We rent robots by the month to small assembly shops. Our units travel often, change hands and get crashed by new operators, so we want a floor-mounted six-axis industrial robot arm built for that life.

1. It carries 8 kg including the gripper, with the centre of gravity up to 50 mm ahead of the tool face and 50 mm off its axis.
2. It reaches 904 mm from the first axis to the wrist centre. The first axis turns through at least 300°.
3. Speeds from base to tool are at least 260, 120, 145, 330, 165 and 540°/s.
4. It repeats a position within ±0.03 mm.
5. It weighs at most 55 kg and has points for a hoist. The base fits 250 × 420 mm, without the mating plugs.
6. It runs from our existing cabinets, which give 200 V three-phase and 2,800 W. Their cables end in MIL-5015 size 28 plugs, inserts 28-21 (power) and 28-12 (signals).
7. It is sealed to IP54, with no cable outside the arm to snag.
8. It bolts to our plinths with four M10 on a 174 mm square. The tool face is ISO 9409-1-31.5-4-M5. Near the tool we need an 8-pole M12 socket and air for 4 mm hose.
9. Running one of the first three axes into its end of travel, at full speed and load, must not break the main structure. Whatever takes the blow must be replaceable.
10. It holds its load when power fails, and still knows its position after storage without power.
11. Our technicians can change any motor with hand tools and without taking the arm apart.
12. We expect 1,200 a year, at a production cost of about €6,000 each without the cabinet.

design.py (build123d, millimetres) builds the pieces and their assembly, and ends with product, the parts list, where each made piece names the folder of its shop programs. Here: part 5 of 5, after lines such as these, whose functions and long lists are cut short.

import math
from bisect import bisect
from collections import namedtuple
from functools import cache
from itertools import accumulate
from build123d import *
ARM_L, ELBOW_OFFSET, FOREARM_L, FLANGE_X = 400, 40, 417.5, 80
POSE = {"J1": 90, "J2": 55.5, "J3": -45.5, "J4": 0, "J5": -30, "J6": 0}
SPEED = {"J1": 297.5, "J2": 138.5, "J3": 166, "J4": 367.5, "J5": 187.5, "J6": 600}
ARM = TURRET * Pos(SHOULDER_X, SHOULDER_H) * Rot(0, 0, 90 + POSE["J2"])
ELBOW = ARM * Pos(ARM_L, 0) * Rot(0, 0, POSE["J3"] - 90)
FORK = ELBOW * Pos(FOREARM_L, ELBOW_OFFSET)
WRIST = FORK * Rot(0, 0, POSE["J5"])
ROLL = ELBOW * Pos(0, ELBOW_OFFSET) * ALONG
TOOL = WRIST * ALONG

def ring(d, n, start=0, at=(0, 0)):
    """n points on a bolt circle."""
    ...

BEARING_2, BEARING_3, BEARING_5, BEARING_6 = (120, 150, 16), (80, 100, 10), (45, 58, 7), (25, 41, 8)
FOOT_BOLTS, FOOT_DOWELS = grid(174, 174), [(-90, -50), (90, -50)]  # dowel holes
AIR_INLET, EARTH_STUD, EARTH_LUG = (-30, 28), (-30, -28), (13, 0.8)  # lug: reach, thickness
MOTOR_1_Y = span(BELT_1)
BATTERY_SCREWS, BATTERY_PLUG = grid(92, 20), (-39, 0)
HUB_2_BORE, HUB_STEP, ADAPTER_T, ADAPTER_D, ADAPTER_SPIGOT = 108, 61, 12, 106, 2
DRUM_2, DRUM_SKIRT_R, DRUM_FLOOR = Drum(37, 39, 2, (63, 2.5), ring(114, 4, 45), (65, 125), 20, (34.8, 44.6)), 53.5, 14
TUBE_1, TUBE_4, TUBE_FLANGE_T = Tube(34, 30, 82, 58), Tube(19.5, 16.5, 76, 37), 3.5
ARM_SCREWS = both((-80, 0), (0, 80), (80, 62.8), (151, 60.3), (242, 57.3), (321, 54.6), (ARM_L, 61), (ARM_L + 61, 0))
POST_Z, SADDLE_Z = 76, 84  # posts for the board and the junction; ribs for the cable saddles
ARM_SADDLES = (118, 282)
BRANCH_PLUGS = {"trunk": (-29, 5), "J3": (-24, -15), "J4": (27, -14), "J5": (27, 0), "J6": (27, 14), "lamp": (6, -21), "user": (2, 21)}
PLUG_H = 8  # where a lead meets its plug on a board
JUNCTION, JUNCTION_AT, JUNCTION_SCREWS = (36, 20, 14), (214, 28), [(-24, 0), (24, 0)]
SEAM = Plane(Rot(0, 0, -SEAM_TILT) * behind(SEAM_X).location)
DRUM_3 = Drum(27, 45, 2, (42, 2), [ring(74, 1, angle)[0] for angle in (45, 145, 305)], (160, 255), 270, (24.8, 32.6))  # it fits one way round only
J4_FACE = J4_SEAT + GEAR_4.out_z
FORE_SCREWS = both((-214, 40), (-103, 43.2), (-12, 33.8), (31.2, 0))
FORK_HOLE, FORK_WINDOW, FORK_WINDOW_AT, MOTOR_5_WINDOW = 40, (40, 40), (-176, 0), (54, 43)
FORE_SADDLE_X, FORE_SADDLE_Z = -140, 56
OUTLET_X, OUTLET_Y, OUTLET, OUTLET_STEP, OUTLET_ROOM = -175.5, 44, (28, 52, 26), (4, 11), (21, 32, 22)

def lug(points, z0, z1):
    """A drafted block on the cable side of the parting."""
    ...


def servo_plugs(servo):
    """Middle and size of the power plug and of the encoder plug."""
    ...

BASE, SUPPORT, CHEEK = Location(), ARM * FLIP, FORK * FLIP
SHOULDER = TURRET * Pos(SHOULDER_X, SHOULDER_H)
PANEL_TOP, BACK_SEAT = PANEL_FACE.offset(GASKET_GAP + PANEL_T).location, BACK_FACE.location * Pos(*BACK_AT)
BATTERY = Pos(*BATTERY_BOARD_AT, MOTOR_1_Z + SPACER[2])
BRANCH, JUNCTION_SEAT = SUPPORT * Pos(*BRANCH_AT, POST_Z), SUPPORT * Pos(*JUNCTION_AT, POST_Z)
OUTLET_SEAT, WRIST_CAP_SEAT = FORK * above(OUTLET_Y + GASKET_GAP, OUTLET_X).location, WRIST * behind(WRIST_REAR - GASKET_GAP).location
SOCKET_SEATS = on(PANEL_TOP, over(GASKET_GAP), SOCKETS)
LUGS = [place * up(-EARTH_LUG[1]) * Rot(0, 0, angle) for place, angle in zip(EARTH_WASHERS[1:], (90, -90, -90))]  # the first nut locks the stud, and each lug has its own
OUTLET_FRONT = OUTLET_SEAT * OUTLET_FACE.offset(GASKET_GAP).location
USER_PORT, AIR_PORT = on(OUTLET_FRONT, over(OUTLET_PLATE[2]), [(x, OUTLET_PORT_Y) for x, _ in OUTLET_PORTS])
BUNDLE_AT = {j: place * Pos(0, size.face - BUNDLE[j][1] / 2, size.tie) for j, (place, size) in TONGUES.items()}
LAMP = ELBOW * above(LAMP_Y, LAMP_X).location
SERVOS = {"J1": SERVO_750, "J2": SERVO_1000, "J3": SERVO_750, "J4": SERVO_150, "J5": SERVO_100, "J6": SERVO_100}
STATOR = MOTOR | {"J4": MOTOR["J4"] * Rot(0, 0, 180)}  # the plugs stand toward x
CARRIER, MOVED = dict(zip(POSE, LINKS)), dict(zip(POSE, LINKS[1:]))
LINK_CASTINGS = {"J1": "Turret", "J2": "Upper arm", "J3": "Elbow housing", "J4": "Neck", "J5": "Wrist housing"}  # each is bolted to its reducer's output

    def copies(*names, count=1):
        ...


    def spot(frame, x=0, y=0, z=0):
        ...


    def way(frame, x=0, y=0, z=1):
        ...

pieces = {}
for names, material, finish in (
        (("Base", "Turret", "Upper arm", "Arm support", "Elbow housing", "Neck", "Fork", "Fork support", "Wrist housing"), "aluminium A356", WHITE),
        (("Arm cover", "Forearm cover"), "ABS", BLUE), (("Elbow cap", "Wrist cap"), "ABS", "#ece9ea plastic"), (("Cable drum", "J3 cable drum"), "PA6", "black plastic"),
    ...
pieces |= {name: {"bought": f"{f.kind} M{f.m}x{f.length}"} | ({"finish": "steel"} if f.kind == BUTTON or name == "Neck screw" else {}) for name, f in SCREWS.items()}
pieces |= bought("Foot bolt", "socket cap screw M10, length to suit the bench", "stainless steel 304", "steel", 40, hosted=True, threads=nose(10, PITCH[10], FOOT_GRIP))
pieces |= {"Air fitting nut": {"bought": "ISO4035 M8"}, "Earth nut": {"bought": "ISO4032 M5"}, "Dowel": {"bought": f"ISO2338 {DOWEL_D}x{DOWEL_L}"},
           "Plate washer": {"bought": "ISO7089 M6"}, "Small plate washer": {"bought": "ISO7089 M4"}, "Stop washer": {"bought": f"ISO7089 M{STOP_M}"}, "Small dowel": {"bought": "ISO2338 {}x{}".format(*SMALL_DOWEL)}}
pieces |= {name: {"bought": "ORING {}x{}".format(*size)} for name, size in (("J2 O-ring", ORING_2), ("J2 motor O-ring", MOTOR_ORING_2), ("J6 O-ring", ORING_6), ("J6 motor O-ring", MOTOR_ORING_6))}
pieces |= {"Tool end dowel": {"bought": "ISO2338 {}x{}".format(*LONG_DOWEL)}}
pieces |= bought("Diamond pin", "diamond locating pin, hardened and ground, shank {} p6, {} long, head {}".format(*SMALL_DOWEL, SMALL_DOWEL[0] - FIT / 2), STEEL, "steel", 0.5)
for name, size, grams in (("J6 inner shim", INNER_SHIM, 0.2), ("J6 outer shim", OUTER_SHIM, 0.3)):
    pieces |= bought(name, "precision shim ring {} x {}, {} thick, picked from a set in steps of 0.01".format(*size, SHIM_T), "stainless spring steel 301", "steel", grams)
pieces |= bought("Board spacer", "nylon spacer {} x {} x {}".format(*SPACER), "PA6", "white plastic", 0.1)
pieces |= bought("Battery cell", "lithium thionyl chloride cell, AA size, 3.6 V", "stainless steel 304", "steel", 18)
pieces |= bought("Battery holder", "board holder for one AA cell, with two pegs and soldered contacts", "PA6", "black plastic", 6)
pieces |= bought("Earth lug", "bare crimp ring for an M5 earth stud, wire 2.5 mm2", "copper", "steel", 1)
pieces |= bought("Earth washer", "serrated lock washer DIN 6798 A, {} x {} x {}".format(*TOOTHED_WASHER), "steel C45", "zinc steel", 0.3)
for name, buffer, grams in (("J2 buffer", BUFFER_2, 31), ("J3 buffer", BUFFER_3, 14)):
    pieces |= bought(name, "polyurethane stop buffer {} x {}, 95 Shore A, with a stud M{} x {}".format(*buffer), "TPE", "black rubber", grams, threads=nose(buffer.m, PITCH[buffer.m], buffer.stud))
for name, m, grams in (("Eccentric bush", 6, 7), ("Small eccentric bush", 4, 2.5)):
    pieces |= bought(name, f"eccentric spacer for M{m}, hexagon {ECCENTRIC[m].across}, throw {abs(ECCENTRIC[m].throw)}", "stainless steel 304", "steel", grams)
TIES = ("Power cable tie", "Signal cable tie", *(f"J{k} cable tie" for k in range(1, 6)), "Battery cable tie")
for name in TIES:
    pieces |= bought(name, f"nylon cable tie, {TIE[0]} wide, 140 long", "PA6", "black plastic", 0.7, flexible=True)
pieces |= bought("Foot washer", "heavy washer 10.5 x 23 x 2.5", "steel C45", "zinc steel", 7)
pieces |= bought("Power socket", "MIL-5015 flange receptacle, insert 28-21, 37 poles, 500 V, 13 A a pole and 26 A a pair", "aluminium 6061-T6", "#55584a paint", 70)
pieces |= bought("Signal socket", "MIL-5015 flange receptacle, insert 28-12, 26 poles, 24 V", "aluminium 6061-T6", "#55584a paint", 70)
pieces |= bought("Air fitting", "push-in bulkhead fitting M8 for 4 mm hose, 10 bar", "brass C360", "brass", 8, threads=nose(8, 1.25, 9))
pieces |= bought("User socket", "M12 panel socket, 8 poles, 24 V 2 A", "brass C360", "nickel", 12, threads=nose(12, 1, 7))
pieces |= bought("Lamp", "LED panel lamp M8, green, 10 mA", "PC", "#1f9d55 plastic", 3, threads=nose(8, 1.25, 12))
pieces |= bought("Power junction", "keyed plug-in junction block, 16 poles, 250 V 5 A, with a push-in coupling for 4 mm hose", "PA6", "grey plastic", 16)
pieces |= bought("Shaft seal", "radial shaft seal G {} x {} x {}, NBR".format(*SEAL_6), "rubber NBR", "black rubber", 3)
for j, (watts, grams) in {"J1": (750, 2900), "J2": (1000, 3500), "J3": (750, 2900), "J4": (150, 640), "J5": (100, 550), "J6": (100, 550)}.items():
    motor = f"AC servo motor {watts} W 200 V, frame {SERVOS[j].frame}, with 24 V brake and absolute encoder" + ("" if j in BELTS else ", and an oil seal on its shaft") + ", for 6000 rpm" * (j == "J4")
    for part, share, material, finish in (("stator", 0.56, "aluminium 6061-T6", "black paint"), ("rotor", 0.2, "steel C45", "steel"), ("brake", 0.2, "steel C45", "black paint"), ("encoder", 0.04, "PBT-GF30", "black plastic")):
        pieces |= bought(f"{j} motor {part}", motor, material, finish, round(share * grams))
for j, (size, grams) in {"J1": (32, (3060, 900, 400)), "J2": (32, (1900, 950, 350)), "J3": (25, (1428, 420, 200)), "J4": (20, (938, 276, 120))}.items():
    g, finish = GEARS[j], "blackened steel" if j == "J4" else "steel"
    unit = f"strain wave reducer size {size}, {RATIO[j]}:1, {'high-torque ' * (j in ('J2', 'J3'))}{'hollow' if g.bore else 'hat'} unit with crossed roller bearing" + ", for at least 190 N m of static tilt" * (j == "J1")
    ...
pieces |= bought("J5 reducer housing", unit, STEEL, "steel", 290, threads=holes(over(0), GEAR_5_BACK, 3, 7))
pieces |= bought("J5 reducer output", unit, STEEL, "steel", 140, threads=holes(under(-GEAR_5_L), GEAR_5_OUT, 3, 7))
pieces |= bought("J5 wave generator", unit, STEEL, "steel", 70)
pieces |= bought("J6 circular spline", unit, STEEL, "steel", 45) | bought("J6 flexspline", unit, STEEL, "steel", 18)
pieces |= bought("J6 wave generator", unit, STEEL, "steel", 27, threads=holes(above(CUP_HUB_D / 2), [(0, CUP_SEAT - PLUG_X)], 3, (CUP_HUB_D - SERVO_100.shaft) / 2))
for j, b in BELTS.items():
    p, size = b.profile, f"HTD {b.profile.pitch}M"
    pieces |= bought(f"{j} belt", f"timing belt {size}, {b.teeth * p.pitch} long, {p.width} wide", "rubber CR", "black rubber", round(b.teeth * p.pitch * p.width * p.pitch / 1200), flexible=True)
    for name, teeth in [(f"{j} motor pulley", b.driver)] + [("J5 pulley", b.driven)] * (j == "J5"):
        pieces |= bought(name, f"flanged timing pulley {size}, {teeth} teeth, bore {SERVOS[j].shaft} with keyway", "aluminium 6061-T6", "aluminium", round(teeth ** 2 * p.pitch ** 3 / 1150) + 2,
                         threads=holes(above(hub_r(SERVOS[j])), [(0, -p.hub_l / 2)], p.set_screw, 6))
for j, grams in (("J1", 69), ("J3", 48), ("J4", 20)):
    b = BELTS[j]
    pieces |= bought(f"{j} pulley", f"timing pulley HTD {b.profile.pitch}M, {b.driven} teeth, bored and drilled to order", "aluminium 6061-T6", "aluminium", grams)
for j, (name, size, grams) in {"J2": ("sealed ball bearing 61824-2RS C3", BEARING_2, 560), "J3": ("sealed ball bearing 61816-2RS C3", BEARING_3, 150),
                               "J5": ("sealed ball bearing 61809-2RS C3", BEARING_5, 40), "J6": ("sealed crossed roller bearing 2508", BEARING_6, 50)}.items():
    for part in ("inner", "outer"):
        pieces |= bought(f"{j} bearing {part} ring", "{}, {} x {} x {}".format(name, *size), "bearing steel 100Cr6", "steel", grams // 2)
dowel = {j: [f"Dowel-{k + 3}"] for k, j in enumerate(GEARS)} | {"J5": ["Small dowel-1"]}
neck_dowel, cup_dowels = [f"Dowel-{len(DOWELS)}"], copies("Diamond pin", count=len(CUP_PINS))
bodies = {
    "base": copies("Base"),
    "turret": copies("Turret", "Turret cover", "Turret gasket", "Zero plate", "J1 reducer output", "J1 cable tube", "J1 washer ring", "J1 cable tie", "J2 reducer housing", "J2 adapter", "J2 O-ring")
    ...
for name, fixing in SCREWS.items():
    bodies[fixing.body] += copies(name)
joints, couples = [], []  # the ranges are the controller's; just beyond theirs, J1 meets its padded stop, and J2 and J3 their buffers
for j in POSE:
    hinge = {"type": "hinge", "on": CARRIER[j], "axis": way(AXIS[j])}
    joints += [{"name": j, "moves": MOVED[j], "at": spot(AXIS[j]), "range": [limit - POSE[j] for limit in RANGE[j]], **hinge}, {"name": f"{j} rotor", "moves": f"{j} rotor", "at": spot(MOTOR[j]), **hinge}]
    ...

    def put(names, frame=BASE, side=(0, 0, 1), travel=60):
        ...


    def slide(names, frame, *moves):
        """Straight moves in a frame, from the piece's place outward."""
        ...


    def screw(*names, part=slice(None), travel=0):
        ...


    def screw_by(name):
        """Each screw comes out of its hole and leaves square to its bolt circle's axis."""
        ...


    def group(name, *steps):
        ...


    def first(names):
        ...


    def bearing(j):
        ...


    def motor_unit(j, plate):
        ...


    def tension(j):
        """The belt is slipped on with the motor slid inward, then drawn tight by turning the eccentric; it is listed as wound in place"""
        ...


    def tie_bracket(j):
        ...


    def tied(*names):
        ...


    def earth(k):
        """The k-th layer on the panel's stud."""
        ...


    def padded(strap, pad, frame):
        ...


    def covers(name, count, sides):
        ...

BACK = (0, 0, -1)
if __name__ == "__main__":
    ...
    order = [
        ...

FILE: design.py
        *group("outlet", first("Outlet plate"), put("User socket", USER_PORT, travel=20), put(["Air fitting-2"], AIR_PORT, travel=20), put("Outlet plate gasket", OUTLET_FRONT, BACK, 20),
               put("Outlet box", OUTLET_FRONT, BACK, 20), screw("Outlet plate screw")),
        *motor_unit("J5", ["Small motor plate-2"]),
        *group("forearm", first("Fork"), put(copies("Dowel", count=2), CHEEK, travel=20), put(neck_dowel, ROLL, BACK, 20), tie_bracket("J4"), tied("J4 cable tie"), put("@wrist", CHEEK, travel=140), screw("J5 reducer screw"),
               put("J5 pulley", FORK, travel=40), screw("J5 input set screw"), put("@J5 motor", FORK, travel=130), tension("J5"),
               put(bearing("J5"), CHEEK, travel=30), put("Fork support", CHEEK), screw("Fork support screw"), tie_bracket("J5"), tied("J5 cable tie")),
        *put("@forearm", ROLL, travel=40), *screw_by("Neck screw"),
        *put("Outlet gasket", OUTLET_SEAT, travel=30), *put("@outlet", OUTLET_SEAT, travel=30), *screw("Outlet screw"),
        *put("Branch board", SUPPORT), *put("Power junction", SUPPORT), *screw("Branch board screw", "Junction screw"),
        *padded("Saddle-1", "Trunk clamp pad", SUPPORT), *padded("Saddle-2", "Lead clamp pad", SUPPORT), *screw("Saddle screw"),
        *padded("Small saddle-1", "Wrist clamp pad", CHEEK), *screw("Small saddle screw"),
        *group("panel", first("Connector panel"), put(copies("Socket gasket", count=2), PANEL_TOP, travel=10), put(copies("Power socket", "Signal socket"), PANEL_TOP, travel=30),
               put(["Air fitting-1"], PANEL_TOP, travel=20), put("Air fitting nut", PANEL_TOP, BACK, 20), screw("Socket screw", "Earth screw"), *map(earth, range(3))),
        *put("Panel gasket", PANEL_TOP), *put("@panel", PANEL_TOP), *screw("Panel screw"),
        *put("Lid gasket", travel=30), *put("Lid", travel=40), *screw("Lid screw"),
        *put("Bottom gasket", BASE, BACK, 30), *put("Bottom plate", BASE, BACK, 30), *screw("Bottom plate screw"),
        *put("Elbow gasket", ELBOW * SEAM.location), *put("Elbow cap", ELBOW * SEAM.location), *screw("Elbow cap screw"),
        *covers("Arm", len(ARM_SCREWS), (ARM, SUPPORT)), *covers("Forearm", len(FORE_SCREWS), (FORK, CHEEK)),
        *(step for k, (x, y) in enumerate(FOOT_BOLTS) for step in slide([f"Foot washer-{k + 1}"], BASE, (0, 0, 5), (x, 0, 0))), *screw_by("Foot bolt")]

    def lay(body, frame, *stations):
        return [[body, spot(frame, *point), way(frame, *heading)] for point, heading in stations]

    def cable(d, colour, *runs):
        return {"d": d, "finish": f"{colour} rubber", "through": [station for run in runs for station in run]}

    def plug(j, k, *heading):
        """The end of a lead at a motor's power plug (0) or encoder plug (1)."""
        middle, size = servo_plugs(SERVOS[j])[k]
        return lay(CARRIER[j], STATOR[j], (Vector(middle) - Vector(heading) * min(s / 2 / abs(h) for s, h in zip(size, heading) if h), heading))

    def socket(k, x, y):
        return lay("base", SOCKET_SEATS[k], ((x, y, -14), BACK))

    def lug(k, sense):
        return lay("base", LUGS[k], ((EARTH_LUG[0], 0, 2), (sense, 0, 0)))

    def branch(name, *heading):
        return lay("upper arm", BRANCH, ((*BRANCH_PLUGS[name], PLUG_H), heading))

    def junction(side, y):
        return lay("upper arm", JUNCTION_SEAT, ((side * JUNCTION[0] / 2, y, JUNCTION[2] - 3), X))

    def coil(start, rows):
        """Stations about z through (radius, height) rows, one every 45 degrees."""
        near = [rows[0], *rows, rows[-1]]
        ways = [Vector((r1 - r0) / 2, r * math.pi / 4, (z1 - z0) / 2) for (r0, z0), (r, _), (r1, z1) in zip(near, rows, near[2:])]
        return [tuple(v.rotate(Axis.Z, start + 45 * k) for v in (Vector(r, 0, z), onward)) for k, ((r, z), onward) in enumerate(zip(rows, ways))]

    def spiral(start, radii, z, rise=0):
        return coil(start, [(r, z + k * rise) for k, r in enumerate(radii)])

    def strand(stations, across, high):
        """One line of a bundle that follows the stations untwisted; it starts so far along y and z from the middle."""
        side, line = Vector(Y), []
        for point, heading in stations:
            onward = Vector(heading).normalized()
            side = (side - onward * side.dot(onward)).normalized()
            line.append((Vector(point) + side * across + onward.cross(side) * high, heading))
        return line

    def led_in(stations, x, y):
        """One line of a bundle that ends along z, where it lies at x and y from the middle."""
        return strand(stations[::-1], y, -x)[::-1]

    def riser(side, z, angle, *across):
        """Beside the J1 motor, where it is tied, then in a loose turn round the barrel and up the J1 tube to the turret's tongue; J1 twists it over 0.6 m."""
        (x, y), = ring(15, 1, angle)
        turn = [*coil(180, [(54, 62), (54, 54), (54, 48), (54, 46), (54, 48), (52, 54), (44, 64), (34, 78)])[:-1], ((-22, 18, 92), (-0.05, -0.7, 0.7)), ((0, 0, 150), Z)]
        return (lay("base", BASE, ((side * 51, MOTOR_1_Y + 20, z), (0, -1, 0)), ((side * 51, MOTOR_1_Y - 20, z), (0, -1, 0)), *across, *led_in(turn, x, y))
                + lay("turret", BASE, ((x, y, BUNDLE_AT["J1"].position.Z + 4), Z)))

    def shoulder(d, high, y):
        """Under the J2 motor and out of the drum, where it is tied, then in two turns, which open and close as J2 moves, to the first saddle."""
        z, x = -HUB_STEP - BEARING_2[2] - DRUM_FLOOR - high, -1 - high
        turns = spiral(295, [r + 8 * turn for turn in range(3) for r in (44, 41, 41, 41, 41, 42, 48, 53.5)][:20], z)
        return (lay("turret", SHOULDER, ((x, -44, -50), BACK), ((x, -44, -72), BACK), *turns[:10])
                + lay("upper arm", SHOULDER, *turns[10:]) + lay("upper arm", ARM, ((ARM_SADDLES[0] - 6, y, -SADDLE_Z - d / 2), X)))

    def elbow(d, y):
        """Under the second saddle, then on edge beside the other lines in two turns, which close on the J3 drum without drawing tight; past its tie it turns down into the hub."""
        hub, z, high, r, low = ARM * Pos(ARM_L, 0), SADDLE_Z + d / 2, y - 96.6, DRUM_3.r + 3.2, -64
        outer = [52, 51.5, 51.5, 51.5, 51.5, 54, 56, 51]
        turns = spiral(270, [*outer, *(r - 4.2 for r in outer[:7]), 45, 35, r, r], high)[:-1]
        down = [tuple(v.rotate(Axis.Z, math.degrees((3 + (low - high) * math.sin(a)) / r) - DRUM_3.tie_angle) for v in (Vector(r, 0, low + (high - low) * math.cos(a)), Vector(0, math.cos(a), math.sin(a))))
                for a in (math.pi / 4, math.pi / 2)]
        return (lay("upper arm", SUPPORT, ((ARM_SADDLES[1] - 6, y, z), X), ((ARM_SADDLES[1] + 8, y, z), X))
                + lay("upper arm", hub, ((-38, -44, high), (1, -0.5, 0)), *turns[:9]) + lay("elbow", hub, *turns[9:]) + lay("elbow", ELBOW, *down))

    def roll(angle):
        """Through the J4 tube, then in the neck as one strand of a heat-set coil, which winds and unwinds with J4, to the fork's bracket."""
        (x, y), = ring(8.6, 1, angle)
        half = [(4.3, -50), (7.5, -37), (13, -28), (19.5, -20.5), (26, -17.5), *((28, 3.25 * k - 14.6) for k in range(5))]
        turns = coil(angle, [(r, 152 + z) for r, z in half + [(r, -z) for r, z in half[::-1]]])
        (u, v), = ring(8.6, 1, angle + 45 * (len(turns) - 1))
        bend = [((28, -14, -16), (-0.85, 0.5, 0)), ((10, -3, -8), (-0.75, 0.3, 0.6)), ((0, 0, J4_FACE - TUBE_4.length), Z)]
        return (lay("elbow", ROLL, *led_in(bend, x, y)) + lay("forearm", ROLL, ((x, y, J4_FACE - 2), Z), *turns[1:-1]) + lay("forearm", BUNDLE_AT["J4"], ((u, v, 0), Z)))

    def wrist(y):
        """Under the small saddle, then in a free loop round the J5 hub, which takes up its twist, to the bracket in it."""
        z = -FORE_SADDLE_Z - 2.25
        loop = [((FORE_SADDLE_X + 6, 0, z), X), ((-70, -20, -61), (1, -0.15, 0)), *spiral(270, 5 * [21], -64, -0.7), ((-45, 27, -68), (-1, 0, 0)), ((-58, 21, -68), (-1, -1, 0)),
                ((-63, 9, -68), (0, -1, 0)), ((-58, -3, -68), (1, -1, 0)), ((-45, -8, -68), X), ((-21, -3, -66), (1, 0.15, 0.15))]
        return (lay("forearm", FORK, ((FORK_WINDOW_AT[0] - 2, y, -36), (0.3, 0, -1)), ((FORE_SADDLE_X - 8, y, z), X), *strand(loop, y, 0))
                + lay("wrist", BUNDLE_AT["J5"], ((-y, 0, 1), Z)) + lay("wrist", WRIST, ((-3, y + 0.5, -30), (-1, 0.1, 1)), ((-15, y + 2, -25), (-1, y / 20, 0))))

    def outlet(port, depth):
        return lay("forearm", port, ((0, 0, -depth), Z))

    X, Y, Z = (1, 0, 0), (0, 1, 0), (0, 0, 1)
    # Rails, all from the cabinet: 200 V three-phase from six servo drives (peak 14 A for J1 and J3, 18 A for J2, 4.5 A for J4, 3.3 A for J5 and J6); 24 V 2.5 A for the brakes, one
    # output each; 5 V 1 A for the encoders and the lamp; 24 V 2 A for the user's socket. The battery board gives the encoders 3.6 V while the cabinet is off.
    # The cabinet's two-channel stop circuit cuts the drives and the brakes' 24 V, so the brakes close.
    # Each motor's overload guard and each rail's fuse lie in the cabinet, which is left out
    # Power socket, 37 poles: two (26 A) for each phase of J1 to J3, one (13 A) for each phase of J4 to J6, six brakes, their common return, two for earth, and a spare.
    # J1, J2 and J3 have a lead each (4 x 1 mm2 and a brake pair); the junction parts the wrist trunk into J4, J5 and J6 (4 x 0.3 mm2 and a brake pair, in thin ETFE), and couples the hose.
    # Signal socket, 26 poles: six encoder pairs, 5 V, battery, return and screen, the lamp, and eight user cores. J1 and J2 have a lead each; the branch board parts the
    # signal trunk into the J3 to J6 encoders, the lamp and the user's socket. It carries the screen through to each encoder's plug, and one of its screws bonds it to the arm.
    # The harness is torsion-rated robot cable, for 360 degrees of twist a metre.
    cables = [
        cable(7, "orange", socket(0, -11, -11), plug("J1", 0, -1, 0, 0)),
        cable(5, "green", socket(1, -8, -11), lay("base", BASE, ((14, 210, 82), BACK)), plug("J1", 1, -1, -0.3, -0.8)),
        cable(3, "red", lay("base", BATTERY, ((*BATTERY_PLUG, PLUG_H), Z)), lay("base", BASE, ((-34, 219, 168), (0.55, 1, 0)), ((-27, 228, 156), (0.3, 0, -1))), lay("base", SOCKET_SEATS[1], ((10, 9, -14), (-0.3, -0.6, 0.75)))),
        cable(3, "green-yellow", socket(0, -10, 8), lay("base", PANEL_TOP, ((-16, -30, -42), (-1, -0.7, 0)), ((-29, -56, -24), (-0.2, 0, 1))), lug(0, -1)),
        cable(3, "green-yellow", lug(1, 1), lay("base", BASE, ((44, 226, 115), (0.3, -0.1, 1))), lug(2, -1)),
        cable(7, "orange", socket(0, 7, -10), riser(-1, 66, 300), plug("J2", 0, 0, -1, 0)),
        cable(5, "green", socket(1, 10, 6), riser(-1, 110.5, 120), plug("J2", 1, 0, -1, 0)),
        cable(7, "orange", socket(0, 12, 0), riser(-1, 73.5, 180), shoulder(7, 14.5, 2), lay("upper arm", ARM, ((124, 2, -87.5), X), ((151, 0, -58), Z)), plug("J3", 0, -0.4, 0, 1)),
        cable(7, "orange", socket(0, 9, 10), riser(-1, 80.5, 0), shoulder(7, 7.5, -6), junction(-1, 0)),
        cable(7, "green", socket(1, 9, -7), riser(-1, 104, 60), shoulder(7, 21.5, 10), branch("trunk", 1, 0, -0.2)),
        cable(4, "blue", lay("base", PANEL_TOP, ((*AIR_INLET, -9), BACK)), riser(1, 120, 240, ((-36, 48, 50), (-1, -0.9, -0.1))), shoulder(4, 2, -12.5), junction(-1, 7)),
        cable(4, "blue", junction(1, -7.5), elbow(4, 4.1), roll(345), lay("forearm", FORK, ((OUTLET_X - 7, 43, 8), (0.1, 1, 0))), outlet(AIR_PORT, 9)),
        cable(5, "green", branch("J3", -1, 0, 0.2), lay("upper arm", ARM, ((152.5, 18, -57), (0.1, -0.15, 1))), plug("J3", 1, -0.8, 0.9, 1)),
        cable(4, "orange", junction(1, 7.5), elbow(4, 16.4), plug("J4", 0, -0.3, 0.7, -0.7)),
        cable(4, "orange", junction(1, 2.5), elbow(4, 12.3), roll(45), plug("J5", 0, -1, 0, 0)),
        cable(4, "orange", junction(1, -2.5), elbow(4, 8.2), roll(165), wrist(-2.2), plug("J6", 0, -0.1, 0.1, -1)),
        cable(4, "green", branch("J4", 1, 0, 0.2), elbow(4, -12.3), plug("J4", 1, -0.3, 0.5, -0.8)),
        cable(4, "green", branch("J5", 1, 0, 0.2), elbow(4, -8.2), roll(105), plug("J5", 1, -1, 0, -0.3)),
        cable(4, "green", branch("J6", 1, 0, 0.2), elbow(4, -4.1), roll(225), wrist(2.2), lay("wrist", WRIST, ((-36, 9, -26), (-1, 0.1, 0))), plug("J6", 1, 0, -0.7, -1)),
        *(cable(1.6, colour, lay("upper arm", BRANCH * Pos(*BRANCH_PLUGS["lamp"]), ((side, -side, PLUG_H), (1, 0, 0.5))), elbow(1.6, -16.1 - 0.85 * side), lay("elbow", LAMP, ((-2 * side, 0, -12), Z)))
          for colour, side in (("red", -1), ("black", 1))),
        cable(4, "grey", branch("user", 1, 0, 0.5), elbow(4, 0), roll(285), lay("forearm", FORK, ((OUTLET_X - 6, 41, -6), (0, 1, 0))), outlet(USER_PORT, 7))]

    product = {
        "name": "Six-axis assembly robot, 904 mm reach",
        "yearly": 1200,
        "pieces": pieces,
        "bodies": bodies,
        "joins": [["Battery holder-1", "Battery board-1", "press"], ["Battery cell-1", "Battery holder-1", "press"],
                  ["Datum plate-1", "Base-1", "glue"], *([pad, "Stop block-1", "glue"] for pad in copies("Stop pad", count=2)),
                  *([pin, "Tool flange-1", "press"] for pin in cup_dowels), ["Tool end dowel-1", "Tool end-1", "press"],
                  *([pin, "Fork-1", "press"] for pin in copies("Dowel", count=2) + neck_dowel), *([pin, f"{LINK_CASTINGS[j]}-1", "press"] for j, (pin,) in dowel.items()), ["Shaft seal-1", "Retainer-1", "press"],
                  # The inner rings sit on m5 journals, which are drawn at their nominal size
                  *([f"{j} bearing inner ring-1", hub, "press"] for j, hub in (("J2", "Turret-1"), ("J3", "Elbow housing-1"), ("J5", "Wrist housing-1"))),
                  *([f"{pad} clamp pad-1", strap, "glue"] for pad, strap in (("Trunk", "Saddle-1"), ("Lead", "Saddle-2"), ("Wrist", "Small saddle-1"))),
                  *([tie, holder, "tie"] for tie, holder in zip(copies(*TIES), 2 * copies("Harness bracket") + copies("J1 washer ring", "Cable drum", "J3 cable drum") + copies("Tie bracket", count=2) + copies("Battery board")))],
        "joints": joints,
        "couples": couples,
        "drives": [{"joint": j, "by": copies(f"{j} motor stator", f"{j} motor rotor"), "rated": rated, "peak": peak, "speed": SPEED[j], "brake": True}
                   for j, (rated, peak) in zip(POSE, ((118, 304), (178, 484), (87, 204), (17, 52), (16, 37), (5.4, 18)))],
        "tools": [{"on": "Tool flange-1", "at": spot(TOOL, z=FLANGE_X), "payload_kg": 8}],
        "cables": cables,
        "order": order,
        "stands": False,
        "mounted": ["Base-1"],
        "part_of": "assembly line",
        "show": [{"move": {"J2": -70, "J3": 40, "J5": -30}, "seconds": 1.3}, {"move": {"J2": -95, "J3": 50, "J5": -15, "J6": 180}, "seconds": 0.8},
                 {"move": {"J1": -90, "J2": -50, "J3": 75, "J4": 90, "J5": 30}, "seconds": 1.2}, {"move": {"J1": -180, "J2": -90, "J3": 45, "J4": 0, "J5": -15, "J6": -180}, "seconds": 1.3},
                 {"move": {j: 0 for j in POSE}, "seconds": 1.7}],
        "spec": {"grams": 50000, "volts": 200, "watts": 2800, "ip": 54, "mates": [["Tool flange-1", "PCD 31.5"], ["Base-1", "holes 174"]]},
    }
